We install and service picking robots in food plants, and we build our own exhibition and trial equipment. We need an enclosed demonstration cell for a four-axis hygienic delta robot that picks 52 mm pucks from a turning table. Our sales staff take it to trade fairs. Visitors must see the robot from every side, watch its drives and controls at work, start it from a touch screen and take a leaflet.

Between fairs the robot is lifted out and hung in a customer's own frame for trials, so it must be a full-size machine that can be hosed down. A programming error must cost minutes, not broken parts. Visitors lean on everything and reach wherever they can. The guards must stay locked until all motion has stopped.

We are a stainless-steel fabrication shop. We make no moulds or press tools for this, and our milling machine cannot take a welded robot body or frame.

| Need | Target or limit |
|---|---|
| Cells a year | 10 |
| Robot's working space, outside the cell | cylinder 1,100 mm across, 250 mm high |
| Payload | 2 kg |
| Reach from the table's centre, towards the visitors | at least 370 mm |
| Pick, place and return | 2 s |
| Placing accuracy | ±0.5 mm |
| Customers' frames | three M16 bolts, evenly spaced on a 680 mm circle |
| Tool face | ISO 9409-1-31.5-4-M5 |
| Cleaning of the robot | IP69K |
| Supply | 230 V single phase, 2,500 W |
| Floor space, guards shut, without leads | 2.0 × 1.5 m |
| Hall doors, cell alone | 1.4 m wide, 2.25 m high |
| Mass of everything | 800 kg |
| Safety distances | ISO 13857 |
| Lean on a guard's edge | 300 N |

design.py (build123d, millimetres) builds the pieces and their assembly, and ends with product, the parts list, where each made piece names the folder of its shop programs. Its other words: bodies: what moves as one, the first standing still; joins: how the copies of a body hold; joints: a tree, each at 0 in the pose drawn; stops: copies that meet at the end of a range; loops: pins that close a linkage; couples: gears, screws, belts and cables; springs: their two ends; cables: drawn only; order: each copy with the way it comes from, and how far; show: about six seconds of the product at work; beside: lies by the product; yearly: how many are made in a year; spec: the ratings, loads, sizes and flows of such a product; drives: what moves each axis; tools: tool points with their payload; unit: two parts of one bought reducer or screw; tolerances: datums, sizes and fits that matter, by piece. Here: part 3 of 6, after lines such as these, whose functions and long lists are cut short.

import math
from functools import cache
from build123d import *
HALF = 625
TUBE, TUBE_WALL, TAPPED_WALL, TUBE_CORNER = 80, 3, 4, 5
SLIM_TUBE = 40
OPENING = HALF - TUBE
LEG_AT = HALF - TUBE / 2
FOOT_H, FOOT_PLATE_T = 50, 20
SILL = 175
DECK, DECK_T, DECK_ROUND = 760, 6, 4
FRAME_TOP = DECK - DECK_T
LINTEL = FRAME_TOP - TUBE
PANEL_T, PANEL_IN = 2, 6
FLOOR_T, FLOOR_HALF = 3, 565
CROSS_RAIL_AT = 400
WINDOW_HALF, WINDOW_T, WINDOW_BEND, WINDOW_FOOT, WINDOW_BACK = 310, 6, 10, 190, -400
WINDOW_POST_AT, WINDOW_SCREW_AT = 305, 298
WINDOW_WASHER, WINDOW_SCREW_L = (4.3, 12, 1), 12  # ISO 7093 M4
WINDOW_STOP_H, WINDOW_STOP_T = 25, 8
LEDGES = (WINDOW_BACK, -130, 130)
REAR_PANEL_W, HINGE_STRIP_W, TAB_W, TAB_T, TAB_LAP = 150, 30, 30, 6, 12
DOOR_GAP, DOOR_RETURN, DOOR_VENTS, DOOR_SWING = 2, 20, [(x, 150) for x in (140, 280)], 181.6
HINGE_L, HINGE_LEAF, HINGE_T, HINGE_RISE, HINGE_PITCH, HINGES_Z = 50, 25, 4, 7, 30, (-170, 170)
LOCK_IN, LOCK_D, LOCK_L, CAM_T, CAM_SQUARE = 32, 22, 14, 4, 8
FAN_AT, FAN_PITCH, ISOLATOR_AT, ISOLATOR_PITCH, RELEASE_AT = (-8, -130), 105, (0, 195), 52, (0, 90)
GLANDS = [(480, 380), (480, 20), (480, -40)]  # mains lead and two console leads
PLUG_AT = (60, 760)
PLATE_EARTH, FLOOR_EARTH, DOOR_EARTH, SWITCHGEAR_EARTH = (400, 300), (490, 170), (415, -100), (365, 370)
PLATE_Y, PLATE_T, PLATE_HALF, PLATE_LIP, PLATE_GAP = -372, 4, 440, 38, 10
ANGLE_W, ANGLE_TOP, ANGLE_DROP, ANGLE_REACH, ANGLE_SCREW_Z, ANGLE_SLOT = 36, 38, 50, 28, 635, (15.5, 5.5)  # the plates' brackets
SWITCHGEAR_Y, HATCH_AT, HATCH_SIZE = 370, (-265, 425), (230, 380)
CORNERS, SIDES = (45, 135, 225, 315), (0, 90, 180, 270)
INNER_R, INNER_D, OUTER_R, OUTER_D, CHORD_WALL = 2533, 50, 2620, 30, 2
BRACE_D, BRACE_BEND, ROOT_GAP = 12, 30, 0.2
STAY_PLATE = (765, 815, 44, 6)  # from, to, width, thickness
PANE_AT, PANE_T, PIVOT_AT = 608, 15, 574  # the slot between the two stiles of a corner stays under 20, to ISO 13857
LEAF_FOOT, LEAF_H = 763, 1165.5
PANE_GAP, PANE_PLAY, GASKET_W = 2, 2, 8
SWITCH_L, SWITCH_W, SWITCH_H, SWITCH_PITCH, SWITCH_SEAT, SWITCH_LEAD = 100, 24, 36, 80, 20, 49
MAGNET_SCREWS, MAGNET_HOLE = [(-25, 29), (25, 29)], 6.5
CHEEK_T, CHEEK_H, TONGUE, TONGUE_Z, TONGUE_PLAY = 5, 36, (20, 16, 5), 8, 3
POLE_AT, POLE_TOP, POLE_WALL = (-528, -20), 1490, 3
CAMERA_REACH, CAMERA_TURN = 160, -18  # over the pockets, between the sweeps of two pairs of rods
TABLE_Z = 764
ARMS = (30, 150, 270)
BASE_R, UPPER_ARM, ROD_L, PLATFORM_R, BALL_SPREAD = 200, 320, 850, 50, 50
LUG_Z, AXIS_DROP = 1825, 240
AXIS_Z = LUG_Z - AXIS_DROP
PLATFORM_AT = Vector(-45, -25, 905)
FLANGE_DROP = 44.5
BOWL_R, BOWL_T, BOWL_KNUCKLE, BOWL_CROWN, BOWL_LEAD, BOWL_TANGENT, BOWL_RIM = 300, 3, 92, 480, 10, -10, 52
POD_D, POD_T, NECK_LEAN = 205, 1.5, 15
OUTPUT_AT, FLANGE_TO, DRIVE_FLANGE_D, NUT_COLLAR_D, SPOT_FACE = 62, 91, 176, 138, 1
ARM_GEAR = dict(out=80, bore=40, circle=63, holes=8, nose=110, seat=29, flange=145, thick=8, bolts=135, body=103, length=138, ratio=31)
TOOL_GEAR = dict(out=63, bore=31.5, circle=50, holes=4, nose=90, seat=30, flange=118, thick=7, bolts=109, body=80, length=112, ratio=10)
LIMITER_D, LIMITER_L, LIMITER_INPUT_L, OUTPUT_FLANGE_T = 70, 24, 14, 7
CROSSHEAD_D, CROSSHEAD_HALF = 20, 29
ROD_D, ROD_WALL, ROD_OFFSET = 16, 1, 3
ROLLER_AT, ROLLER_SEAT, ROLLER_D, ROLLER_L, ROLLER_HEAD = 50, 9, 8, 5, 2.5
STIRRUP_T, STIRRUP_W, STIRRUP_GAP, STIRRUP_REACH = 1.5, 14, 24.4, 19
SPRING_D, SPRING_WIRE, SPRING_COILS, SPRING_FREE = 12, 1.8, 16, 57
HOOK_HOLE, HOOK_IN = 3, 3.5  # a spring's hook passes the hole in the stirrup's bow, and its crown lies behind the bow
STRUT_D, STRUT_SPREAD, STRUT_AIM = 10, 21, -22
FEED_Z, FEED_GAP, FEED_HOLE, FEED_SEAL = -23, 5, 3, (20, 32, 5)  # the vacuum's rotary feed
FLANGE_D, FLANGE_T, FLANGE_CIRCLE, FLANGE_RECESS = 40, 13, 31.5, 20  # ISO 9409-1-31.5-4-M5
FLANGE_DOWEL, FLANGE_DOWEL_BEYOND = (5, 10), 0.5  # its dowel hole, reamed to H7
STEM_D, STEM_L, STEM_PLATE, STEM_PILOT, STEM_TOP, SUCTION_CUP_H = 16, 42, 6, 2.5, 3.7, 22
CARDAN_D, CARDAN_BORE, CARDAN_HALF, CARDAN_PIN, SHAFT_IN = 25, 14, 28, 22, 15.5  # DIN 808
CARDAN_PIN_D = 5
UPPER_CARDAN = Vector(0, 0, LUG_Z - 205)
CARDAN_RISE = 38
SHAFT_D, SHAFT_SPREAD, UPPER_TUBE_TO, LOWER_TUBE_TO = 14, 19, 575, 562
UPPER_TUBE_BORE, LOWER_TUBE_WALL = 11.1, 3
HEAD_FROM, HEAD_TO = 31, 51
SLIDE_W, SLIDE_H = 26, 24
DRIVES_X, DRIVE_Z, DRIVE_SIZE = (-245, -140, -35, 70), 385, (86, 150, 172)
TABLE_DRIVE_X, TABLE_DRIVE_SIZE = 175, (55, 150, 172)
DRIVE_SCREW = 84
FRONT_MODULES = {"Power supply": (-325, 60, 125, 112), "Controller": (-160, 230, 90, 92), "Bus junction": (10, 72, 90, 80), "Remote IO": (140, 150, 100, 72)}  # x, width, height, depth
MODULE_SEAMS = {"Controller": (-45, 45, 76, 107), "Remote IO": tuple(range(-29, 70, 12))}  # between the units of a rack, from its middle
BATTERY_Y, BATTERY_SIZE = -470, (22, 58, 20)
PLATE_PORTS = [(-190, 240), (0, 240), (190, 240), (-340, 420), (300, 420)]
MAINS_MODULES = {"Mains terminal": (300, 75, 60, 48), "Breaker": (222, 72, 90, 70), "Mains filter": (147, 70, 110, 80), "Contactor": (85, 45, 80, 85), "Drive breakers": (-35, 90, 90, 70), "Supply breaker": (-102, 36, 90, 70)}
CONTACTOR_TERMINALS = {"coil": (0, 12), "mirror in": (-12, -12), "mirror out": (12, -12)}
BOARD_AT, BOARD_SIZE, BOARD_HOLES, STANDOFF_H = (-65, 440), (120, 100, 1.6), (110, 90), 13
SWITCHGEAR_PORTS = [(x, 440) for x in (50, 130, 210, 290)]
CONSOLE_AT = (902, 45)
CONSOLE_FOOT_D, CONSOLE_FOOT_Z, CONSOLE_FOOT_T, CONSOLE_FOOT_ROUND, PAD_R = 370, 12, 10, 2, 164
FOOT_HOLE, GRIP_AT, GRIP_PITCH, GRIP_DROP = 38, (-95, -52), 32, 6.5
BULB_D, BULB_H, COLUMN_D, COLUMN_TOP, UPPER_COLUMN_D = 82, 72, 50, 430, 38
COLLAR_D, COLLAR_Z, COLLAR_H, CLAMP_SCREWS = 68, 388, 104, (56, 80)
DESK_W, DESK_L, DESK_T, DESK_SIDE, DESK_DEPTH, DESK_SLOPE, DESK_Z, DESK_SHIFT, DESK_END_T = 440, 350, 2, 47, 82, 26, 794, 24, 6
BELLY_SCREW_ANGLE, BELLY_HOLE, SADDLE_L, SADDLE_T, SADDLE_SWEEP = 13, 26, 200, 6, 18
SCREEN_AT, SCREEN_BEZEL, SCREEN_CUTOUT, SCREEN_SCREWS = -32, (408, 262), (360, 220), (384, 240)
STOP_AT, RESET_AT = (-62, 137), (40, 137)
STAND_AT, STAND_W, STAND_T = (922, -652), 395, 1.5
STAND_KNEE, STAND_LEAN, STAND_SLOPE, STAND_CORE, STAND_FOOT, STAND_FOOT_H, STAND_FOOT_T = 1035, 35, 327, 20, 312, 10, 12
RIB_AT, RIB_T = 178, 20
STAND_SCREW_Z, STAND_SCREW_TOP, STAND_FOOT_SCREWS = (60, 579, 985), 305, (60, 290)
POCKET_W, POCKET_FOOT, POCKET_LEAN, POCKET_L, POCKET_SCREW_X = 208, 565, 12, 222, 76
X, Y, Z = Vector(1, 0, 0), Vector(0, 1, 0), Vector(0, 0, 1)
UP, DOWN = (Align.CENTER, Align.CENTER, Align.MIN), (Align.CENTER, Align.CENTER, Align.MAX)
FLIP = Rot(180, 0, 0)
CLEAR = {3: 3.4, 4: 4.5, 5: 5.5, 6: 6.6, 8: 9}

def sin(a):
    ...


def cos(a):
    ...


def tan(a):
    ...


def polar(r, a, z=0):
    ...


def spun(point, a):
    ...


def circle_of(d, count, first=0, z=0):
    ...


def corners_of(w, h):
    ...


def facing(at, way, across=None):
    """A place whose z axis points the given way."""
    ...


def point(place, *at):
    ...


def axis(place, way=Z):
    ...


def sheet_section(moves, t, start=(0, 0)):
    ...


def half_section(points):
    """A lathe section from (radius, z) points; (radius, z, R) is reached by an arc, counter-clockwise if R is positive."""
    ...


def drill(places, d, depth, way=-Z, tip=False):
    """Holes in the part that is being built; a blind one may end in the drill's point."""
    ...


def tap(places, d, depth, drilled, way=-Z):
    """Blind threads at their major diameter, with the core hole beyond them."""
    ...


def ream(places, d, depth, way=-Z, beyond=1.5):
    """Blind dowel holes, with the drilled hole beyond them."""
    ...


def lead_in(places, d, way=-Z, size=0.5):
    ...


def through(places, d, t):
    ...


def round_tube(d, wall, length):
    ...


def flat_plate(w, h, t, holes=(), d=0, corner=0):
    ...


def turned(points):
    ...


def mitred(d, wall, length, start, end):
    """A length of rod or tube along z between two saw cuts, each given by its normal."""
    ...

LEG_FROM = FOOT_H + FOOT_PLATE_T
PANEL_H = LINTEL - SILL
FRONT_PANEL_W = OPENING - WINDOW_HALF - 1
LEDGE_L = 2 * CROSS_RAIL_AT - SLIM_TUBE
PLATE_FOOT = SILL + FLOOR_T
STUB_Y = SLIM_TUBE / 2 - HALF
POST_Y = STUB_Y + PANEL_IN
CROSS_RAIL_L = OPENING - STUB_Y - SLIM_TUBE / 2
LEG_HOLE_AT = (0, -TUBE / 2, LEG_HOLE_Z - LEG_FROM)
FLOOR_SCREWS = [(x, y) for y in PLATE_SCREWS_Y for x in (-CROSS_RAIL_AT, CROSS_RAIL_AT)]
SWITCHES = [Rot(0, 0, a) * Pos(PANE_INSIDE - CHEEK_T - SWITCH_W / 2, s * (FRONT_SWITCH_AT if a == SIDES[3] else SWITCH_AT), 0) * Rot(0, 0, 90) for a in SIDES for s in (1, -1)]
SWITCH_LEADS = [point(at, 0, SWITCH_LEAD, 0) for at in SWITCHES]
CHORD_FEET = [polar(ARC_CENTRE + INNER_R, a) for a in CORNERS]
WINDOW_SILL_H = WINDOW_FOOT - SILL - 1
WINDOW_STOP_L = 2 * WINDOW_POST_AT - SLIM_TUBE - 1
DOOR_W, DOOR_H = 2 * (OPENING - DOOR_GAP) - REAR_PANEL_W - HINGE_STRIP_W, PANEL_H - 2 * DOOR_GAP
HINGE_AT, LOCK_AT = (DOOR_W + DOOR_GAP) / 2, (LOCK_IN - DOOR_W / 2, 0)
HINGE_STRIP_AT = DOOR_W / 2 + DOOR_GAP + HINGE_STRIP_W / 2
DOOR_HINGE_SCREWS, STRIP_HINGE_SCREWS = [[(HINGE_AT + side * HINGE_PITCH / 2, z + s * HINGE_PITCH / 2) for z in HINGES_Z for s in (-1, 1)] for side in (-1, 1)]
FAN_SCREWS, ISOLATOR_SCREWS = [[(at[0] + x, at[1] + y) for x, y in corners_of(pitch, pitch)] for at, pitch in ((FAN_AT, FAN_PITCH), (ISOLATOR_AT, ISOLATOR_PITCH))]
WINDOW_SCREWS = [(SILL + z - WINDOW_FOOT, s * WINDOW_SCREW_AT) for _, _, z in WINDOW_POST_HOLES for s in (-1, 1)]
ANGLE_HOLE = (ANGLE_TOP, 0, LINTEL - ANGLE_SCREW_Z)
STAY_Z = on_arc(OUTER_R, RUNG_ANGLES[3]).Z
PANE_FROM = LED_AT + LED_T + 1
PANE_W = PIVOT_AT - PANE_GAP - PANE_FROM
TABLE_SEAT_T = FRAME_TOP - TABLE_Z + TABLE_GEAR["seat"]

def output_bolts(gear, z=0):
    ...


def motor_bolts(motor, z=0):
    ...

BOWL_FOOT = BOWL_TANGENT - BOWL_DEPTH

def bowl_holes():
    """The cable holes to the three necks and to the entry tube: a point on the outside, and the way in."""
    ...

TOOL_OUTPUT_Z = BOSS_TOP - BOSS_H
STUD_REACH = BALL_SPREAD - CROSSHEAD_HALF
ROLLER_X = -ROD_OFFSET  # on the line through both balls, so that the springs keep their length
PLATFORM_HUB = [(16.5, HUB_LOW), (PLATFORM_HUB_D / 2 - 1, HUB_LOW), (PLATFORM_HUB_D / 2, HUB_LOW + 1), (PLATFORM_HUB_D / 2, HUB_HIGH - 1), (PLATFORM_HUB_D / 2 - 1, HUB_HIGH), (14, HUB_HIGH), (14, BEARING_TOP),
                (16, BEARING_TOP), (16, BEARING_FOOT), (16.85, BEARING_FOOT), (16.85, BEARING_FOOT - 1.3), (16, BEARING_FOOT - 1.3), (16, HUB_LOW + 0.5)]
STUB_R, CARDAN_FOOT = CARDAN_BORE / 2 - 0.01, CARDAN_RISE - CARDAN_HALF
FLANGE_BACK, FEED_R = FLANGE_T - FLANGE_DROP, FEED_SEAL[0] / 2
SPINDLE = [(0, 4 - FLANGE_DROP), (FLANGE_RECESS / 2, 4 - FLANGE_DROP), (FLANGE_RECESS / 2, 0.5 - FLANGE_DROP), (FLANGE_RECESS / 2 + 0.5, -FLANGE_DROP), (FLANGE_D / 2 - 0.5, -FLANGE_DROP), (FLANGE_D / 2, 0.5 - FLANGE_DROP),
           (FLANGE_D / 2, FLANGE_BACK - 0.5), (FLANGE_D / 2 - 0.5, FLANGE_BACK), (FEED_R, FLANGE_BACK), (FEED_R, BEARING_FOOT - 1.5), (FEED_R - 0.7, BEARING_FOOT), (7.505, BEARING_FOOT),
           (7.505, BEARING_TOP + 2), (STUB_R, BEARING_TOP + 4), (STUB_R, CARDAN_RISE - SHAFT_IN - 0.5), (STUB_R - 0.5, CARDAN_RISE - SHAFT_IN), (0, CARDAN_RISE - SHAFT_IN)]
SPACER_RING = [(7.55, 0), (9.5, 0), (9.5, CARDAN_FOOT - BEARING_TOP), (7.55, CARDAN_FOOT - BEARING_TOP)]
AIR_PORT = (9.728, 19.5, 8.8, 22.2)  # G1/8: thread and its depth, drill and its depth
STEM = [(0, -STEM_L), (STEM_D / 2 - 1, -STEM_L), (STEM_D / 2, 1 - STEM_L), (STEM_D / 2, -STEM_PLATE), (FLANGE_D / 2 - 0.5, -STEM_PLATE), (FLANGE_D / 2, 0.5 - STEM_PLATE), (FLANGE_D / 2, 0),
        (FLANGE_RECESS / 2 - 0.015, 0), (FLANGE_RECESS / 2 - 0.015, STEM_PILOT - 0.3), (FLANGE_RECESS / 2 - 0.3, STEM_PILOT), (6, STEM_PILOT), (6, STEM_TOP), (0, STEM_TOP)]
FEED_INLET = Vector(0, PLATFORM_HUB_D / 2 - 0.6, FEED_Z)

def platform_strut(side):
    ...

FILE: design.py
@cache
def make_platform_hub():
    """Bored after its struts are welded on. The hose's port opens between two lip seals, so the hose stays still while the tool turns."""
    with BuildPart() as p:
        revolve(half_section(PLATFORM_HUB), Axis.Z)
        drill([FEED_INLET], 9, 2, Y)
        drill([FEED_INLET], 5, 6, -Y)
    return p.part


@cache
def make_platform_strut_left():
    return mitred(STRUT_D, 0, *platform_strut(1)[1:])


@cache
def make_platform_strut_right():
    return mitred(STRUT_D, 0, *platform_strut(-1)[1:])


@cache
def make_tool_flange():
    """The spindle of the fourth axis, with the flange to ISO 9409-1-31.5-4-M5. A cross hole joins its air port to the rotary feed."""
    face = Vector(0, 0, -FLANGE_DROP)
    with BuildPart() as p:
        revolve(half_section(SPINDLE), Axis.Z)
        tap(circle_of(FLANGE_CIRCLE, 4, 0, face.Z), 5, 7, 10, Z)
        ream([polar(FLANGE_CIRCLE / 2, 135, face.Z)], *FLANGE_DOWEL, Z, FLANGE_DOWEL_BEYOND)
        drill([face], *AIR_PORT[:2], Z)
        drill([face], *AIR_PORT[2:], Z, tip=AIR_PORT[2])
        drill([(0, FEED_R, FEED_Z)], FEED_HOLE, 2 * FEED_R, -Y)
        drill([(0, 10, CARDAN_RISE - CARDAN_PIN)], CARDAN_PIN_D, 20, -Y)
    return p.part


@cache
def make_bearing_spacer():
    return turned(SPACER_RING)


@cache
def make_suction_stem():
    with BuildPart() as p:
        revolve(half_section(STEM), Axis.Z)
        drill(circle_of(FLANGE_CIRCLE, 4), CLEAR[5], STEM_PLATE)
        tap([(0, 0, -STEM_L)], 6, 9, STEM_L + STEM_TOP, Z)
    return p.part


@cache
def make_suction_cup():
    h = SUCTION_CUP_H
    return turned([(1.5, 6), (1.5, -9), (9, -11), (16, -13), (10, -16), (19, -h), (20, 0.6 - h), (13, -16), (19, -13), (11, -8), (8, -6), (8, 0), (3, 0), (3, 6)])


@cache
def make_hose_fitting():
    return turned([(1.2, -4), (2.5, -4), (2.5, 0), (4, 0), (4, 3), (5.5, 4), (5.5, 17), (3, 17), (3, 6), (1.2, 6)])


HOSE_D, HOSE_OFF_ARM, HOSE_OFF_ELBOW, TIE_T = 6, 5, 32, 1
HOSE_OFF_ROD, HOSE_OFF_CHORD = [(d + HOSE_D) / 2 + TIE_T for d in (ROD_D, INNER_D)]
CHORD_TIE_AT = 23  # along the inner chord's arc


def hose_tie(tube, offset):
    """One loop goes round a tube, the other round the hose"""
    loops = ((0, tube), (offset, HOSE_D))
    with BuildPart() as p:
        with BuildSketch():
            for x, d in loops:
                with Locations((x, 0)):
                    Circle(d / 2 + TIE_T)
            for x, d in loops:
                with Locations((x, 0)):
                    Circle(d / 2, mode=Mode.SUBTRACT)
        extrude(amount=1.8, both=True)
    return p.part


@cache
def make_hose_tie():
    return hose_tie(ROD_D, HOSE_OFF_ROD)


@cache
def make_chord_tie():
    """Holds the fixed end of the loop that follows the arm."""
    return hose_tie(INNER_D, HOSE_OFF_CHORD)


@cache
def make_hose_clip():
    """Sticks on the upper arm"""
    with BuildPart() as p:
        Box(18, 18, 1.5, align=UP)
        Box(8, HOSE_D + 3, 2 * HOSE_OFF_ARM - 0.5, align=UP)
        drill([(4, 0, HOSE_OFF_ARM)], HOSE_D, 8, -X)
    return p.part


# ---------------------------------------------------------------- telescopic shaft
SHAFT_END = LUG_Z + TOOL_OUTPUT_Z - UPPER_CARDAN.Z
DRIVE_SHAFT = [(0, SHAFT_IN - SHAFT_END), (STUB_R - 0.5, SHAFT_IN - SHAFT_END), (STUB_R, SHAFT_IN + 0.5 - SHAFT_END), (STUB_R, CARDAN_HALF - SHAFT_END), (9.4, CARDAN_HALF - SHAFT_END), (10, CARDAN_HALF + 1.5 - SHAFT_END),
               (10, -OUTPUT_FLANGE_T), (31, -OUTPUT_FLANGE_T), (31.5, 0.5 - OUTPUT_FLANGE_T), (31.5, 0), (15.74, 0), (15.74, 4.5), (15.24, 5), (0, 5)]
SHAFT_STUB = [(0, SHAFT_IN), (STUB_R - 0.5, SHAFT_IN), (STUB_R, SHAFT_IN + 0.5), (STUB_R, CARDAN_HALF), (9, CARDAN_HALF), (9, HEAD_FROM), (6.95, HEAD_FROM), (6.95, HEAD_TO - 1), (6.45, HEAD_TO - 0.5), (0, HEAD_TO - 0.5)]
SHAFT_TUBES = [(s * SHAFT_SPREAD, 0) for s in (-1, 1)]
SLIDE_PLAY, SLIDE_FLOAT, GUIDE_PLAY, SLIDE_GRIP, SLIDE_PIN = 0.1, 0.5, 0.2, 0.08, 5.1
UPPER_TUBE_D = SHAFT_D - SLIDE_PLAY
SHAFT_HEAD_H = HEAD_TO - HEAD_FROM
HEAD_PINS = [(x, SLIDE_W / 2, SHAFT_HEAD_H / 2) for x, _ in SHAFT_TUBES]
DRIVE_SHAFT_SCREWS = circle_of(TOOL_GEAR["circle"], 4, 45)


@cache
def make_limiter_input():
    """The half of the torque limiter that is screwed to the gearbox, ISO 9409-1-50-4-M6"""
    joint, pilot = LIMITER_L - LIMITER_INPUT_L, TOOL_GEAR["bore"] / 2 - 0.01
    with BuildPart() as p:
        revolve(half_section([(0, joint), (LIMITER_D / 2, joint), (LIMITER_D / 2, LIMITER_L), (pilot, LIMITER_L), (pilot, LIMITER_L + 4.5), (pilot - 0.5, LIMITER_L + 5), (0, LIMITER_L + 5)]), Axis.Z)
        through(output_bolts(TOOL_GEAR), CLEAR[6], LIMITER_L)
        through(output_bolts(TOOL_GEAR), 11, LIMITER_L - OUTPUT_FLANGE_T)
    return p.part


@cache
def make_limiter_output():
    """The half that lets go at 25 N m; the other's screws are driven through its holes"""
    t = LIMITER_L - LIMITER_INPUT_L
    with BuildPart() as p:
        Cylinder(LIMITER_D / 2, t, align=UP)
        through([(0, 0)], TOOL_GEAR["bore"], 6)
        through(output_bolts(TOOL_GEAR), 11, t)
        through(DRIVE_SHAFT_SCREWS, 6, t)
    return p.part


@cache
def make_drive_shaft():
    with BuildPart() as p:
        revolve(half_section(DRIVE_SHAFT), Axis.Z)
        drill(DRIVE_SHAFT_SCREWS, CLEAR[6], OUTPUT_FLANGE_T)
        drill([(0, 10, CARDAN_PIN - SHAFT_END)], CARDAN_PIN_D, 20, -Y)
    return p.part


@cache
def make_cardan_yoke():
    """The cross turns about x; the hub lies along z."""
    with BuildPart() as p:
        with Locations((0, 0, -5)):
            Cylinder(CARDAN_D / 2, CARDAN_HALF + 5, align=UP)
        with BuildSketch(Plane.YZ):
            Circle(5)
            Polygon((-5, 0), (5, 0), (5, 10), (CARDAN_D / 2, 16), (CARDAN_D / 2, CARDAN_HALF), (-CARDAN_D / 2, CARDAN_HALF), (-CARDAN_D / 2, 16), (-5, 10), align=None)
        extrude(amount=CARDAN_D, both=True, mode=Mode.INTERSECT)
        Box(15, CARDAN_D, 26, mode=Mode.SUBTRACT)
        drill([(CARDAN_D, 0, 0)], 6, 2 * CARDAN_D, -X)
        drill([(0, 0, CARDAN_HALF)], CARDAN_BORE, CARDAN_HALF - SHAFT_IN + 0.5)
        drill([(0, CARDAN_D, CARDAN_PIN)], CARDAN_PIN_D, 2 * CARDAN_D, -Y)
    return p.part


@cache
def make_cardan_cross():
    with BuildPart() as p:
        Sphere(5.5)
        for turn in ((90, 0, 0), (0, 90, 0)):
            Cylinder(3.6, 14.9, rotation=turn)
            Cylinder(2.98, CARDAN_D - 1, rotation=turn)
    return p.part


@cache
def make_shaft_stub():
    with BuildPart() as p:
        revolve(half_section(SHAFT_STUB), Axis.Z)
        drill([(0, 10, CARDAN_PIN)], CARDAN_PIN_D, 20, -Y)
    return p.part


def shaft_block(high, centre, outer, screws=()):
    with BuildPart() as p:
        with BuildSketch():
            SlotCenterToCenter(2 * SHAFT_SPREAD, SLIDE_W)
        extrude(amount=high)
        through([(0, 0)], centre, high)
        through(SHAFT_TUBES, outer, high)
        drill([(x, SLIDE_W / 2, high / 2) for x, _ in screws], SLIDE_PIN, SLIDE_W, -Y)
        for z, way in ((0, Z), (high, -Z)) if screws else ():
            lead_in([(0, 0, z)], centre, way)
            lead_in([(*at, z) for at in SHAFT_TUBES], outer, way)
    return p.part


@cache
def make_shaft_head():
    """Its outer bores are reamed once the stub is welded in; the upper tubes are bonded and pinned in them, so no weld draws them."""
    with BuildPart() as p:
        add(shaft_block(SHAFT_HEAD_H, SHAFT_D, SHAFT_D))
        lead_in([(*at, SHAFT_HEAD_H) for at in SHAFT_TUBES], SHAFT_D)
        drill(HEAD_PINS, CARDAN_PIN_D, SLIDE_W, -Y)
    return p.part


SLOT_ENDS = [(SHAFT_SPREAD + s * SLIDE_FLOAT, 0) for s in (-1, 1)]


@cache
def make_upper_slide():
    """Pressed onto the lower tube's knurl, which carries the torque without play. A round bore guides it on one upper tube; the other floats in a slot, whose flanks take the torque."""
    with BuildPart() as p:
        add(shaft_block(SLIDE_H, SHAFT_D - SLIDE_GRIP, SHAFT_D, [(0, 0)]))
        with BuildSketch():
            with Locations(SHAFT_TUBES[1]):
                SlotCenterToCenter(2 * SLIDE_FLOAT, SHAFT_D)
        extrude(amount=SLIDE_H, mode=Mode.SUBTRACT)
        for z, way in ((0, Z), (SLIDE_H, -Z)):
            lead_in([(*at, z) for at in SLOT_ENDS], SHAFT_D, way)
    return p.part


@cache
def make_lower_slide():
    return shaft_block(SLIDE_H, SHAFT_D + GUIDE_PLAY, SHAFT_D, SHAFT_TUBES)


UPPER_TUBE_L, LOWER_TUBE_L = UPPER_TUBE_TO - HEAD_FROM, LOWER_TUBE_TO - SHAFT_IN
UPPER_TUBE_HOLES = (SHAFT_HEAD_H / 2, UPPER_TUBE_L - SLIDE_H / 2)
LOWER_BORE_R, LOWER_SEAT_L = SHAFT_D / 2 - LOWER_TUBE_WALL, CARDAN_HALF - SHAFT_IN + 1
LOWER_TUBE = [(LOWER_BORE_R, 0), (STUB_R - 0.5, 0), (STUB_R, 0.5), (STUB_R, LOWER_SEAT_L), (SHAFT_D / 2, LOWER_SEAT_L + 1), (SHAFT_D / 2, LOWER_TUBE_L), (LOWER_BORE_R, LOWER_TUBE_L)]


@cache
def make_upper_tube():
    """Hardened: the torque bends the two tubes, to 420 MPa when the limiter lets go."""
    with BuildPart() as p:
        add(round_tube(UPPER_TUBE_D, (UPPER_TUBE_D - UPPER_TUBE_BORE) / 2, UPPER_TUBE_L))
        drill([(0, SHAFT_D, z) for z in UPPER_TUBE_HOLES], SLIDE_PIN, 2 * SHAFT_D, -Y)
    return p.part


@cache
def make_lower_tube():
    """Its foot is turned to the cardan's bore"""
    with BuildPart() as p:
        revolve(half_section(LOWER_TUBE), Axis.Z)
        drill([(0, SHAFT_D, LOWER_TUBE_L - SLIDE_H / 2)], SLIDE_PIN, 2 * SHAFT_D, -Y)
        drill([(0, SHAFT_D, CARDAN_PIN - SHAFT_IN)], CARDAN_PIN_D, 2 * SHAFT_D, -Y)
    return p.part


# ---------------------------------------------------------------- electrics, as bought; z points away from the plate
@cache
def servo_drive(w, h, deep):
    with BuildPart() as p:
        Box(w, h, deep, align=UP)
        Box(24, 2 * DRIVE_SCREW + 14, 3, align=UP)
        through([(0, s * DRIVE_SCREW) for s in (-1, 1)], CLEAR[4], 3)
        with Locations((0, h / 2, deep / 2)):
            with GridLocations(9, 0, int(w // 11), 1):
                Box(4, 4, deep - 50, mode=Mode.SUBTRACT)
        with Locations((0, 0, deep)):
            with Locations((0, 62)):
                Box(w - 14, 16, 3, align=UP)
            with Locations((w / 2 - 15, 36), (w / 2 - 15, 18)):
                Box(16, 14, 8, align=UP)
            with Locations((w / 2 - 15, -18), (w / 2 - 15, -58)):
                Box(13, 26, 14, align=UP)
            with Locations((13 - w / 2, 18), (13 - w / 2, -42)):
                Box(16, 48, 18, align=UP)
    return p.part


@cache
def din_rail(length, screws):
    """EN 60715, 35 x 7.5."""
    with BuildPart() as p:
        with BuildSketch(Plane.YZ):
            half = [(13.5, 0), (13.5, 6.5), (17.5, 6.5), (17.5, 7.5), (12.5, 7.5), (12.5, 1)]
            Polygon(*half, *[(-y, z) for y, z in half[::-1]], align=None)
        extrude(amount=length / 2, both=True)
        through([(x, 0) for x in screws], CLEAR[4], 1)
    return p.part


@cache
def rail_module(w, h, deep):
    """A housing that clips over the rail, with a row of terminals above and below its face."""
    with BuildPart() as p:
        with Locations((0, 0, 4.5)):
            Box(w, h, deep - 14, align=UP)
            Box(w, 0.55 * h, deep - 4.5, align=UP)
            Box(w, 33.8, 3, align=UP, mode=Mode.SUBTRACT)
        with Locations((0, 0, 6.5)):
            Box(w, 35, 1, align=UP, mode=Mode.SUBTRACT)
        with Locations((0, 0, deep - 9.5)):
            with GridLocations(15, 0.78 * h, int(w // 15), 2):
                Box(8, 7, 8, mode=Mode.SUBTRACT)
    return p.part


@cache
def front_module(name):
    """A module behind the window, with the seams between its units and vents in its top."""
    _, w, h, deep = FRONT_MODULES[name]
    with BuildPart() as p:
        add(rail_module(w, h, deep))
        for x in MODULE_SEAMS.get(name, ()):
            with Locations((x, 0, deep)):
                Box(1, h, 3, mode=Mode.SUBTRACT)
        with Locations((0, h / 2, deep / 2 - 5)):
            with GridLocations(10, 0, int(w // 10) - 1, 1):
                Box(3, 4, deep - 40, mode=Mode.SUBTRACT)
    return p.part


@cache
def make_contactor():
    """The terminals of its coil and of its mirror contact lie in its face."""
    _, w, h, deep = MAINS_MODULES["Contactor"]
    with BuildPart() as p:
        add(rail_module(w, h, deep))
        with Locations(*[(*at, deep) for at in CONTACTOR_TERMINALS.values()]):
            Box(8, 7, 8, mode=Mode.SUBTRACT)
    return p.part


@cache
def wiring_duct(length, screws):
    with BuildPart() as p:
        Box(length, 40, 60, align=UP)
        with Locations((0, 0, 2)):
            Box(length, 36, 56, align=UP, mode=Mode.SUBTRACT)
        with Locations((0, 0, 32)):
            with GridLocations(20, 0, int(length // 20) - 1, 1):
                Box(9, 40, 40, mode=Mode.SUBTRACT)
        through([(x, 0) for x in screws], 5.5, 2)
        drill([(x, 0, 60) for x in screws], 10, 2)
    return p.part


@cache
def make_brake_board():
    """Five relays that release the motors' brakes, with suppressors, and an inlet for the release button"""
    return flat_plate(*BOARD_SIZE, corners_of(*BOARD_HOLES), 3.2, 2)


@cache
def make_fan():
    with BuildPart() as p:
        with BuildSketch():
            RectangleRounded(120, 120, 6)
            Circle(57, mode=Mode.SUBTRACT)
            Circle(24)
            Rectangle(116, 6)
            Rectangle(6, 116)
        extrude(amount=38)
        through(corners_of(FAN_PITCH, FAN_PITCH), 4, 38)
    return p.part


@cache
def panel_control(head, high):
    """The head of a control for a 22 mm hole; it stands on z = 0."""
    return turned([(0, -12), (11, -12), (11, 0), (15, 0), (15, high * 0.45), (head / 2, high * 0.55), (head / 2, high * 0.85), (head / 2 - 4, high), (0, high)])


@cache
def make_contact_block():
    """Screws onto the head from behind the panel."""
    return turned([(0, 14), (11, 14), (11, 0), (15, 0), (15, 34), (0, 34)])


@cache
def make_isolator():
    with BuildPart() as p:
        with BuildSketch():
            RectangleRounded(66, 66, 6)
        extrude(amount=9)
        Cylinder(25, 20, align=UP)
        Box(14, 56, 34, align=UP)
        with Locations(FLIP):
            Cylinder(23, 60, align=UP)
        drill(corners_of(ISOLATOR_PITCH, ISOLATOR_PITCH), 4, 7, Z)
    return p.part


@cache
def make_earth_lug():
    with BuildPart() as p:
        Cylinder(6, 1.5, align=UP)
        Box(16, 6, 1.5, align=(Align.MIN, Align.CENTER, Align.MIN))
        with Locations(facing((10, 0, 3), X)):
            Cylinder(2.8, 12, align=UP)
        through([(0, 0)], 6.4, 1.5)
    return p.part


@cache
def make_encoder_battery():
    """Keeps an encoder's count of turns while the mains is off"""
    return flat_plate(*BATTERY_SIZE, corner=3)


@cache
def make_mains_plug():
    return turned([(0, 0), (26, 0), (26, 40), (32, 42), (32, 110), (20, 135), (12, 150), (0, 150)])


@cache
def make_cable_gland():
    return turned([(6, -15), (10, -15), (10, 0), (13, 0), (13, 6), (11, 6), (12, 8), (12, 22), (9, 27), (6, 27)])


# ---------------------------------------------------------------- console
def barrel(end, d, high):
    """The arc radius of a barrel with these end and middle diameters."""
    rise = (d - end) / 2
    return (high**2 / 4 + rise**2) / (2 * rise)

PADS = circle_of(2 * PAD_R, 6)
GRIP_SCREWS = [(GRIP_AT[0], GRIP_AT[1] + s * GRIP_PITCH / 2, 0) for s in (-1, 1)]
BULB = [(20, 0), (BULB_D / 2 - 7, 0), (BULB_D / 2 - 10, BULB_H, barrel(BULB_D - 17, BULB_D, BULB_H)), (COLUMN_D / 2 + 0.1, BULB_H), (COLUMN_D / 2 + 0.1, BULB_H - 40), (16, BULB_H - 40), (16, 14), (20, 10)]
BULB_SCREWS = circle_of(54, 4)
COLLAR = [(COLUMN_D / 2 + 0.1, 0), (COLUMN_D / 2 + 2.5, 0), (UPPER_COLUMN_D / 2 + 6, COLLAR_H, barrel(52.5, COLLAR_D, COLLAR_H)), (UPPER_COLUMN_D / 2 + 0.1, COLLAR_H),
          (UPPER_COLUMN_D / 2 + 0.1, COLUMN_TOP - COLLAR_Z), (COLUMN_D / 2 + 0.1, COLUMN_TOP - COLLAR_Z)]
COLUMN_FROM = CONSOLE_FOOT_Z + CONSOLE_FOOT_T + BULB_H - 40
UPPER_COLUMN_L = DESK_Z - COLUMN_FROM - SADDLE_T / cos(DESK_SLOPE)
UPPER_COLUMN_CUT = Vector(sin(DESK_SLOPE), 0, cos(DESK_SLOPE))
HOOD_MOVES = [DESK_SIDE - 2 * DESK_T, (90, DESK_T), DESK_W - 4 * DESK_T, (90, DESK_T), DESK_SIDE - 2 * DESK_T]
BELLY_HALF = DESK_W / 2 - DESK_T - 0.5
BELLY_R = round(barrel(0, 2 * (DESK_DEPTH - DESK_SIDE + 2), 2 * BELLY_HALF))
BELLY_SWEEP = 2 * math.degrees(math.asin(BELLY_HALF / (BELLY_R + DESK_T)))
DESK_END_AT = DESK_L / 2 - DESK_END_T / 2


def on_belly(a, y, lift=0):
    """A point on the belly's outside and the way in, in the desk's frame."""
    way = Vector(-sin(a), 0, cos(a))
    return Vector(0, y, BELLY_R + DESK_T - DESK_DEPTH) - way * (BELLY_R + DESK_T - lift), way


@cache
def make_console_foot():
    with BuildPart() as p:
        Cylinder(CONSOLE_FOOT_D / 2, CONSOLE_FOOT_T, align=UP)
        fillet(p.edges().sort_by(Axis.Z)[-1], CONSOLE_FOOT_ROUND)
        through([(0, 0)], FOOT_HOLE, CONSOLE_FOOT_T)
        through(BULB_SCREWS, CLEAR[6], CONSOLE_FOOT_T)
        tap(GRIP_SCREWS, 4, 7.2, 8.4, Z)
    return p.part


@cache
def make_cord_grip():
    """Hangs under the foot, and takes a pull off the two leads"""
    with BuildPart() as p:
        with Locations(FLIP):
            Box(14, GRIP_PITCH + 10, 2, align=UP)
            Box(14, 20, 11.2, align=UP)
        drill([(0, s * GRIP_PITCH / 2, 0) for s in (-1, 1)], CLEAR[4], 2)
        for y, d in ((4, 6), (-4, 7)):
            drill([(7, y, -GRIP_DROP)], d, 14, -X)
    return p.part


@cache
def make_console_pad():
    return turned([(0, -CONSOLE_FOOT_Z), (17, -CONSOLE_FOOT_Z), (20, 0), (0, 0)])


@cache
def make_column_base():
    with BuildPart() as p:
        revolve(half_section(BULB), Axis.Z)
        tap(BULB_SCREWS, 6, 12, 16, Z)
    return p.part


@cache
def make_lower_column():
    return round_tube(COLUMN_D, 2, COLUMN_TOP - COLUMN_FROM)


@cache
def make_column_collar():
    """Two set screws clamp the upper column, and keep the desk from turning."""
    with BuildPart() as p:
        revolve(half_section(COLLAR), Axis.Z)
        drill([(0, 0, z) for z in CLAMP_SCREWS], 8, COLLAR_D, -X)
    return p.part


@cache
def make_upper_column():
    """Stands on the shoulder in the column's base, so the desk stays up when the set screws are slack."""
    return mitred(UPPER_COLUMN_D, 2, UPPER_COLUMN_L, Z, UPPER_COLUMN_CUT)


def on_hood(places):
    return [(DESK_SIDE, y, DESK_W / 2 - x) for x, y in places]


SCREEN_HOLES = [(x, SCREEN_AT + y) for x, y in corners_of(*SCREEN_SCREWS)]


@cache
def make_desk_hood():
    """Lies on one side flange; the desk's top is the face at x = DESK_SIDE."""
    with BuildPart() as p:
        extrude(sheet_section(HOOD_MOVES, DESK_T), DESK_L / 2, both=True)
        with Locations(*on_hood([(0, SCREEN_AT)])):
            Box(4 * DESK_T, SCREEN_CUTOUT[1] + 1, SCREEN_CUTOUT[0] + 1, mode=Mode.SUBTRACT)
        drill(on_hood(SCREEN_HOLES), CLEAR[4], DESK_T, -X)
        drill(on_hood([STOP_AT, RESET_AT]), 22.5, DESK_T, -X)
    return p.part


@cache
def make_desk_end():
    centre = BELLY_R + DESK_T - DESK_DEPTH
    with BuildPart() as p:
        with BuildSketch() as outline:
            with Locations((0, -DESK_T)):
                Rectangle(DESK_W - 2 * DESK_T - 0.2, DESK_DEPTH, align=(Align.CENTER, Align.MAX))
            fillet(outline.vertices().group_by(Axis.Y)[-1], DESK_T + 0.5)
            with Locations((0, centre)):
                Circle(BELLY_R, mode=Mode.INTERSECT)
        extrude(amount=DESK_END_T / 2, both=True)
        for a in (-BELLY_SCREW_ANGLE, BELLY_SCREW_ANGLE):
            tap([(BELLY_R * sin(a), centre - BELLY_R * cos(a), 0)], 3, 8, 10, Vector(-sin(a), cos(a), 0))
    return p.part


BELLY_SCREWS = [on_belly(a, y) for a in (-BELLY_SCREW_ANGLE, BELLY_SCREW_ANGLE) for y in (-DESK_END_AT, DESK_END_AT)]


@cache
def make_desk_belly():
    with BuildPart() as p:
        with BuildSketch(Plane.XZ):
            with Locations((0, BELLY_R + DESK_T - DESK_DEPTH)):
                Circle(BELLY_R + DESK_T)
                Circle(BELLY_R, mode=Mode.SUBTRACT)
                Polygon((0, 0), polar(2 * BELLY_R, -90 - BELLY_SWEEP / 2), polar(2 * BELLY_R, -90 + BELLY_SWEEP / 2), align=None, mode=Mode.INTERSECT)
        extrude(amount=DESK_L / 2 + 1, both=True)
        for at, way in BELLY_SCREWS:
            drill([at], CLEAR[3], 2 * DESK_T, way)
        drill([(0, -DESK_SHIFT, -DESK_DEPTH)], BELLY_HOLE, 2 * DESK_T, Z)
    return p.part


@cache
def make_desk_saddle():
    """Spreads the column's load over the thin belly"""
    inside = BELLY_R + DESK_T
    with BuildPart() as p:
        with BuildSketch(Plane.XZ):
            with Locations((0, inside)):
                Circle(inside + SADDLE_T)
                Circle(inside, mode=Mode.SUBTRACT)
                Polygon((0, 0), polar(2 * inside, -90 - SADDLE_SWEEP / 2), polar(2 * inside, -90 + SADDLE_SWEEP / 2), align=None, mode=Mode.INTERSECT)
        extrude(amount=SADDLE_L / 2, both=True)
        drill([Z], BELLY_HOLE, SADDLE_T + 2)
    return p.part


@cache
def make_touch_panel():
    with BuildPart() as p:
        with BuildSketch():
            RectangleRounded(*SCREEN_BEZEL, 4)
        extrude(amount=9)
        with Locations(FLIP):
            Box(*SCREEN_CUTOUT, 42, align=UP)
        with Locations((0, 0, 9)):
            Box(304, 218, 3, mode=Mode.SUBTRACT)
            with GridLocations(SCREEN_BEZEL[0] - 30, 0, 2, 1):
                Box(32, 3, 3, mode=Mode.SUBTRACT)
        drill([(x, y, 0) for x, y in corners_of(*SCREEN_SCREWS)], 4, 7, Z)
    return p.part


# ---------------------------------------------------------------- information stand; x runs upward, z from the face to the back
STAND_BEND = 3
FACE_TRIM = (STAND_BEND + STAND_T) * tan(STAND_LEAN / 2)
BACK_AT = STAND_T + STAND_CORE
BACK_FROM = STAND_FOOT_H + STAND_FOOT_T + 1
BACK_TRIM = FACE_TRIM + BACK_AT * tan(STAND_LEAN / 2)
STAND_FACE_START = (4, 0)
STAND_FACE_MOVES = [STAND_KNEE - STAND_FACE_START[0] - FACE_TRIM, (STAND_LEAN, STAND_BEND), STAND_SLOPE - FACE_TRIM]
STAND_BACK_MOVES = [STAND_KNEE - BACK_FROM - BACK_TRIM, (STAND_LEAN, STAND_BEND), STAND_SLOPE - BACK_TRIM]
SLOPE = Pos(STAND_KNEE, 0, 0) * Rot(0, -STAND_LEAN, 0)
STAND_SCREWS = [Pos(z, 0, 0) for z in STAND_SCREW_Z] + [SLOPE * Pos(STAND_SCREW_TOP, 0, 0)]
RIB_HOLES = [(point(Rot(-90, 0, 0) * at, 0, 0, STAND_T), axis(Rot(-90, 0, 0) * at)) for at in STAND_SCREWS]
POCKET_MOVES = [36, (-POCKET_LEAN, STAND_T), POCKET_L]
POCKET_SCREWS = [(STAND_SCREW_Z[1], s * POCKET_SCREW_X) for s in (-1, 1)]


def top_corners(sheet):
    return sheet.edges().filter_by(lambda edge: abs(edge.length - STAND_T) < 1e-3).sort_by(Axis.X)[-2:]


def stand_sheet(moves, start):
    with BuildPart() as p:
        extrude(sheet_section(moves, STAND_T, start), STAND_W / 2, both=True)
        fillet(top_corners(p), 4)
        for at in STAND_SCREWS:
            drill([point(at, 0, s * RIB_AT, 0) for s in (-1, 1)], CLEAR[4], BACK_AT + STAND_T, axis(at))
    return p.part


@cache
def make_stand_face():
    with BuildPart() as p:
        add(stand_sheet(STAND_FACE_MOVES, STAND_FACE_START))
        through(POCKET_SCREWS, 5.4, STAND_T)
    return p.part


@cache
def make_stand_back():
    return stand_sheet(STAND_BACK_MOVES, (BACK_FROM, BACK_AT))


@cache
def make_stand_rib():
    """Lies in the XY plane, with y from the face to the back."""
    flat = lambda at, x, z: (point(at, x, 0, z).X, point(at, x, 0, z).Z)
    knee = lambda z: (STAND_KNEE - z * tan(STAND_LEAN / 2), z)
    with BuildPart() as p:
        with BuildSketch() as outline:
            Polygon((0, STAND_T), knee(STAND_T), flat(SLOPE, STAND_SLOPE, STAND_T), flat(SLOPE, STAND_SLOPE, BACK_AT), knee(BACK_AT), (STAND_FOOT_H, BACK_AT), (STAND_FOOT_H, STAND_FOOT), (0, STAND_FOOT), align=None)
            fillet(outline.vertices().sort_by_distance((*knee(STAND_T), 0))[0], STAND_BEND + 1)
        extrude(amount=RIB_T / 2, both=True)
        for at, way in RIB_HOLES:
            drill([at], 4, STAND_CORE, way)
        drill([(0, y, 0) for y in STAND_FOOT_SCREWS], 4, STAND_FOOT_H, X)
    return p.part


STAND_FOOT_MID = (BACK_AT + STAND_FOOT) / 2
STAND_FOOT_HOLES = [(s * RIB_AT, y - STAND_FOOT_MID) for s in (-1, 1) for y in STAND_FOOT_SCREWS]


@cache
def make_stand_foot():
    return flat_plate(STAND_W, STAND_FOOT - BACK_AT - 1, STAND_FOOT_T, STAND_FOOT_HOLES, 5, 3)


@cache
def make_leaflet_pocket():
    with BuildPart() as p:
        extrude(sheet_section(POCKET_MOVES, STAND_T, (POCKET_FOOT, -STAND_T)), POCKET_W / 2, both=True)
        fillet(top_corners(p), 4)
        drill([(*at, 0) for at in POCKET_SCREWS], CLEAR[4], STAND_T)
    return p.part


@cache
def make_leaflets():
    with BuildPart() as p:
        with BuildSketch(Plane.XZ):
            Polygon((0, 0), (255, 0), (250, -26), (242, -242 * tan(POCKET_LEAN)), align=None)
        extrude(amount=POCKET_W / 2 - 2, both=True)
    return p.part


@cache
def make_poster():
    return flat_plate(228, 330, 1)


@cache
def make_clinch_nut():
    return turned([(2, -0.9), (2.7, -0.9), (2.7, 0), (3.95, 0), (3.95, 2), (2, 2)])


# ---------------------------------------------------------------- kinematics
def arm_angle(azimuth, platform):
    """How far an upper arm points below level when the platform's centre is at a place."""
    at = spun(platform, -azimuth)
    out, drop = at.X + PLATFORM_R - BASE_R, AXIS_Z - at.Z
    span = math.hypot(out, drop)
    return math.degrees(math.atan2(drop, out) - math.acos((UPPER_ARM**2 + span**2 + at.Y**2 - ROD_L**2) / (2 * UPPER_ARM * span)))


ANGLES = [arm_angle(a, PLATFORM_AT) for a in ARMS]
TANGENTS = [polar(1, a + 90) for a in ARMS]
PODS = [Rot(0, 0, a) * facing((BASE_R, 0, AXIS_Z), -Y, (cos(NECK_LEAN), 0, sin(NECK_LEAN))) for a in ARMS]
UPPER_ARMS = [Rot(0, 0, a) * Pos(BASE_R, 0, AXIS_Z) * Rot(0, angle, 0) * Rot(90, 0, 0) for a, angle in zip(ARMS, ANGLES)]
PLATFORM = Pos(PLATFORM_AT)
CROSSHEADS = [at * Pos(UPPER_ARM, 0, 0) for at in UPPER_ARMS] + [PLATFORM * Rot(0, 0, a) * Pos(PLATFORM_R, 0, 0) * Rot(90, 0, 0) for a in ARMS]
STUDS = [at * turn * Pos(0, 0, CROSSHEAD_HALF) for at in CROSSHEADS for turn in (Pos(), FLIP)]
BALLS = [point(at, 0, 0, STUD_REACH) for at in STUDS]
ELBOWS, WRISTS = BALLS[:6], BALLS[6:]


def rod_place(k):
    way, out = (WRISTS[k] - ELBOWS[k]).normalized(), axis(STUDS[k])
    return facing(ELBOWS[k], way, out - way * out.dot(way)) * Pos(ROD_OFFSET, 0, 0)


RODS = [rod_place(k) for k in range(6)]
ROD_ENDS = RODS + [at * Pos(0, 0, ROD_L) * FLIP for at in RODS]
ROLLERS = [at * facing((ROLLER_X, s * ROLLER_SEAT, ROLLER_AT), Y * s) for at in ROD_ENDS for s in (1, -1)]
STIRRUPS = [facing(point(at, ROLLER_X, 0, ROLLER_AT), axis(at, Y), -axis(stud)) for at, stud in zip(ROD_ENDS, STUDS)]
HOOK_AT = Vector(STIRRUP_REACH - HOOK_IN, (STIRRUP_W + HOOK_HOLE) / 4, 0)  # round the bow, between its hole and its edge
SPRING_L = 2 * (BALL_SPREAD - HOOK_AT.X)

LOWER_CARDAN = PLATFORM_AT + Z * CARDAN_RISE
SHAFT_WAY, SHAFT_L = (LOWER_CARDAN - UPPER_CARDAN).normalized(), (LOWER_CARDAN - UPPER_CARDAN).length
SHAFT_PIN = X.cross(SHAFT_WAY).normalized()
UPPER_SHAFT, LOWER_SHAFT = facing(UPPER_CARDAN, SHAFT_WAY, SHAFT_PIN), facing(LOWER_CARDAN, -SHAFT_WAY, SHAFT_PIN)
YOKES = [facing(UPPER_CARDAN, Z, X), UPPER_SHAFT, LOWER_SHAFT, facing(LOWER_CARDAN, -Z, X)]
SHAFT_STROKE = (HEAD_TO + LOWER_TUBE_TO - SHAFT_L, UPPER_TUBE_TO + LOWER_TUBE_TO - 2 * SLIDE_H - SHAFT_L)
SLIDE_BOLTS = [LOWER_SHAFT * Pos(0, 0, LOWER_TUBE_TO - SLIDE_H / 2)] + [UPPER_SHAFT * Pos(x, 0, UPPER_TUBE_TO - SLIDE_H / 2) for x, _ in SHAFT_TUBES]


@cache
def make_rod_spring():
    return round_tube(SPRING_D, SPRING_WIRE, SPRING_L)


# ---------------------------------------------------------------- where each copy stands
BODY = Pos(0, 0, LUG_Z)
TOOL = PLATFORM * Pos(0, 0, -FLANGE_DROP)
TRUSSES = [Rot(0, 0, a) for a in CORNERS]
CAP_Z = STAY_Z + BRACE_D / 2 + STAY_PLATE[3]
LEAVES = [Rot(0, 0, a) * facing((PANE_AT, s * PIVOT_AT, LEAF_FOOT + (s > 0) * LEAF_H), Z * -s, Y * -s) for a in SIDES for s in (1, -1)]
WALLS = [Rot(0, 0, a) * facing((HALF - PANEL_IN, 0, SILL + PANEL_H / 2), X, Y) for a in SIDES]
DOOR, REAR_PANEL = WALLS[1] * Pos((REAR_PANEL_W - HINGE_STRIP_W) / 2, 0, 0), WALLS[1] * Pos(REAR_PANEL_W / 2 - OPENING, 0, 0)
HINGES, LOCK = [DOOR * Pos(HINGE_AT, z, PANEL_T + HINGE_RISE) for z in HINGES_Z], DOOR * Pos(*LOCK_AT, PANEL_T)
CAM = LOCK * Pos(0, 0, -LOCK_L - 0.05 - CAM_T)
CAMERA_ARM = Pos(*POLE_AT, POLE_TOP) * Rot(0, 0, CAMERA_TURN)
PANES = [at * Pos(PANE_FROM + PANE_W / 2, -PANE_PLAY / 2, LEAF_H / 2) * Rot(90 * axis(at).Z, 0, 0) * Pos(0, 0, -PANE_T / 2) for at in LEAVES]
MAGNETS = [at * Pos(0, -SWITCH_W / 2 - CHEEK_T, LEAF_FOOT) for at in SWITCHES]
MAGNET_WASHERS = [at * facing((x, -PANE_T, z), -Y) for at in MAGNETS for x, z in MAGNET_SCREWS]
LEGS = [Pos(polar(LEG_AT * math.sqrt(2), a, LEG_FROM)) * Rot(0, 0, 180 * (a > 180)) for a in CORNERS]
PLATE_BRACKETS = [facing((s * CROSS_RAIL_AT, y - ANGLE_TOP, LINTEL), -Z, Y) for y in (PLATE_Y, SWITCHGEAR_Y) for s in (-1, 1)]
BRACKET_WASHERS = [at * seat for k in (0, 2) for seat in (Pos(ANGLE_TOP - ANGLE_REACH, 0, PLATE_T), facing(Vector(ANGLE_HOLE) + X * PLATE_T, X)) for at in PLATE_BRACKETS[k:k + 2]]
WINDOW = facing((0, -HALF, WINDOW_FOOT), Y, Z)
ARM_GEARS = [at * Pos(0, 0, OUTPUT_AT) for at in PODS]
ARM_MOTORS = [at * Pos(0, 0, ARM_GEAR["length"]) for at in ARM_GEARS]
TOOL_OUTPUT = BODY * Pos(0, 0, TOOL_OUTPUT_Z)
TOOL_GEARS, TABLE_GEARS = [TOOL_OUTPUT * Pos(0, 0, LIMITER_L)], [Pos(0, 0, TABLE_Z) * FLIP]
CONSOLE = Pos(*CONSOLE_AT, 0)
CONSOLE_FOOT = CONSOLE * Pos(0, 0, CONSOLE_FOOT_Z)
DESK = CONSOLE * facing((0, 0, DESK_Z), UPPER_COLUMN_CUT, Y) * Pos(0, DESK_SHIFT, DESK_DEPTH)
STAND = facing((*STAND_AT, 0), Y, Z)
POCKET_WEDGE = POCKET_FOOT + POCKET_MOVES[0] + 2 * STAND_T * tan(POCKET_LEAN / 2)


def front(x, z, out=0):
    return facing((x, PLATE_Y - out, z), -Y, X)


def back(x, z, out=0, plate=SWITCHGEAR_Y):
    return facing((x, plate + PLATE_T + out, z), Y, -X)


SERVO_DRIVES = [(front(x, DRIVE_Z), DRIVE_SIZE) for x in DRIVES_X] + [(front(TABLE_DRIVE_X, DRIVE_Z), TABLE_DRIVE_SIZE)]
EARTHS = [(back(*PLATE_EARTH, plate=PLATE_Y), PLATE_T), (Pos(*FLOOR_EARTH, PLATE_FOOT) * Rot(0, 0, 180), FLOOR_T),
          (DOOR * facing((*DOOR_EARTH, 0), -Z, Y), PANEL_T), (back(*SWITCHGEAR_EARTH) * Rot(0, 0, 90), PLATE_T)]
BELLY_CENTRE = DESK * Pos(0, -DESK_SHIFT, -DESK_DEPTH)


def drive_places(name, gears, outputs, gear, motor):
    """A gearbox and its motor, with their screws."""
    motors = [at * Pos(0, 0, gear["length"]) for at in gears]
    return {f"{name} gearbox": gears, f"{name} gearbox output": outputs, f"{name} gearbox input": gears,
            **{f"{name} motor {part}": motors for part in ("stator", "rotor", "brake", "encoder")},
            f"{name} motor screw": [at * Pos(hole) for at in motors for hole in motor_bolts(motor, motor["thick"])]}


PLACES = {
    "Foot plate": [Pos(polar(LEG_AT * math.sqrt(2), a, FOOT_H)) for a in CORNERS],
    "Leg": LEGS,
    "Levelling foot": [Pos(polar(LEG_AT * math.sqrt(2), a)) for a in CORNERS],
    "Foot nut": [Pos(polar(LEG_AT * math.sqrt(2), a, FOOT_H)) * FLIP for a in CORNERS],
    "Rail": [Rot(0, 0, a) * Pos(LEG_AT, -OPENING, z) * Rot(-90, 0, 0) for z, sides in ((SILL - TUBE / 2, SIDES), (LINTEL + TUBE / 2, SIDES[:3])) for a in sides],
    "Rail stub": [Pos(s * OPENING, STUB_Y, LINTEL + TUBE / 2) * Rot(0, -s * 90, 0) for s in (1, -1)],
    "Cross rail": [Pos(s * CROSS_RAIL_AT, OPENING - CROSS_RAIL_L, LINTEL + TUBE / 2) * Rot(-90, 0, 0) for s in (1, -1)],
    "Ledge": [Pos(-LEDGE_L / 2, y, FRAME_TOP - SLIM_TUBE / 2) * Rot(0, 90, 0) for y in LEDGES],
    "Window post": [Pos(s * WINDOW_POST_AT, POST_Y, z) * Rot(0, turn, 0) for s, z, turn in ((1, SILL, 0), (-1, LINTEL, 180))],
    "Floor": [Pos(0, 0, SILL)],
    "Side panel": [WALLS[0], WALLS[2]],
    "Front panel": [WALLS[3] * Pos(s * (OPENING - FRONT_PANEL_W / 2), 0, 0) for s in (1, -1)],
    "Window sill": [WALLS[3] * Pos(0, (WINDOW_SILL_H - PANEL_H) / 2, 0)],
    "Window stop": [Pos(-WINDOW_STOP_L / 2, WINDOW_T + WINDOW_STOP_T / 2 - HALF, SILL + WINDOW_STOP_H / 2) * Rot(0, 90, 0)],
    "Rear panel": [REAR_PANEL],
    "Door tab": [REAR_PANEL * Pos((REAR_PANEL_W - TAB_W) / 2 + TAB_LAP, 0, -TAB_T)],
    "Hinge strip": [DOOR * Pos(HINGE_STRIP_AT, 0, PANEL_T - TAB_T)],
    "Deck": [Pos(0, 0, FRAME_TOP)],
    "Table seat": [Pos(0, 0, FRAME_TOP - TABLE_SEAT_T)],
    "Service door": [DOOR * facing((0, -DOOR_H / 2, PANEL_T - DOOR_RETURN), Y, Z)],
    "Hinge frame leaf": HINGES,
    "Hinge door leaf": HINGES,
    "Hinge screw": [DOOR * Pos(*at, PANEL_T + HINGE_T) for at in DOOR_HINGE_SCREWS + STRIP_HINGE_SCREWS],
    "Hinge nut": [DOOR * Pos(*at, 0) * FLIP for at in DOOR_HINGE_SCREWS],
    "Door lock": [LOCK],
    "Lock insert": [LOCK],
    "Lock nut": [DOOR * Pos(*LOCK_AT, 0) * FLIP],
    "Lock cam": [CAM],
    "Door screw": [CAM * FLIP],
    "Fan": [REAR_PANEL * Pos(*FAN_AT, 0) * FLIP],
    "Fan screw": [REAR_PANEL * Pos(*at, PANEL_T) for at in FAN_SCREWS],
    "Isolator": [REAR_PANEL * Pos(*ISOLATOR_AT, PANEL_T)],
    "Isolator screw": [REAR_PANEL * Pos(*at, 0) * FLIP for at in ISOLATOR_SCREWS],
    "Brake release button": [REAR_PANEL * Pos(*RELEASE_AT, PANEL_T)],
    "Deck grommet": [Pos(at + Z * DECK) for at in SWITCH_LEADS],
    "Leg grommet": [at * facing(LEG_HOLE_AT, -Y) for at in LEGS],
    "Pole grommet": [Pos(*POLE_AT, FRAME_TOP) * FLIP, Pos(*POLE_AT, POLE_TOP + 5)],
    "Chord grommet": [Pos(CHORD_FEET[k] + Z * FRAME_TOP) * FLIP for k in (0, 3)],
    "Neck grommet": [BODY * Pos(0, 0, BOWL_FOOT) * facing(at + way * (BOWL_T + 0.4), way) for at, way in bowl_holes()[:3]],
    "Foot grommet": [CONSOLE_FOOT * FLIP],
    "Belly grommet": [BELLY_CENTRE * Pos(0, 0, DESK_T)],
    "Port grommet": [back(*at, plate=PLATE_Y) for at in PLATE_PORTS] + [back(*at) for at in SWITCHGEAR_PORTS],
    "Cable gland": [Pos(*at, PLATE_FOOT) for at in GLANDS],
    "Gland nut": [Pos(*at, SILL) * FLIP for at in GLANDS],
    "Mains plug": [facing((*PLUG_AT, 32), X)],
    "Window": [WINDOW],
    "Window washer": [WINDOW * Pos(*at, 0) * FLIP for at in WINDOW_SCREWS],
    "Window screw": [WINDOW * Pos(*at, -WINDOW_WASHER[2]) * FLIP for at in WINDOW_SCREWS],
    "Equipment plate": [facing((0, PLATE_Y + PLATE_LIP, PLATE_FOOT), Z, -Y)],
    "Switchgear plate": [facing((0, SWITCHGEAR_Y + PLATE_LIP, PLATE_FOOT), Z, -Y)],
    "Plate screw": [Pos(*at, PLATE_FOOT + PLATE_T) for at in FLOOR_SCREWS],
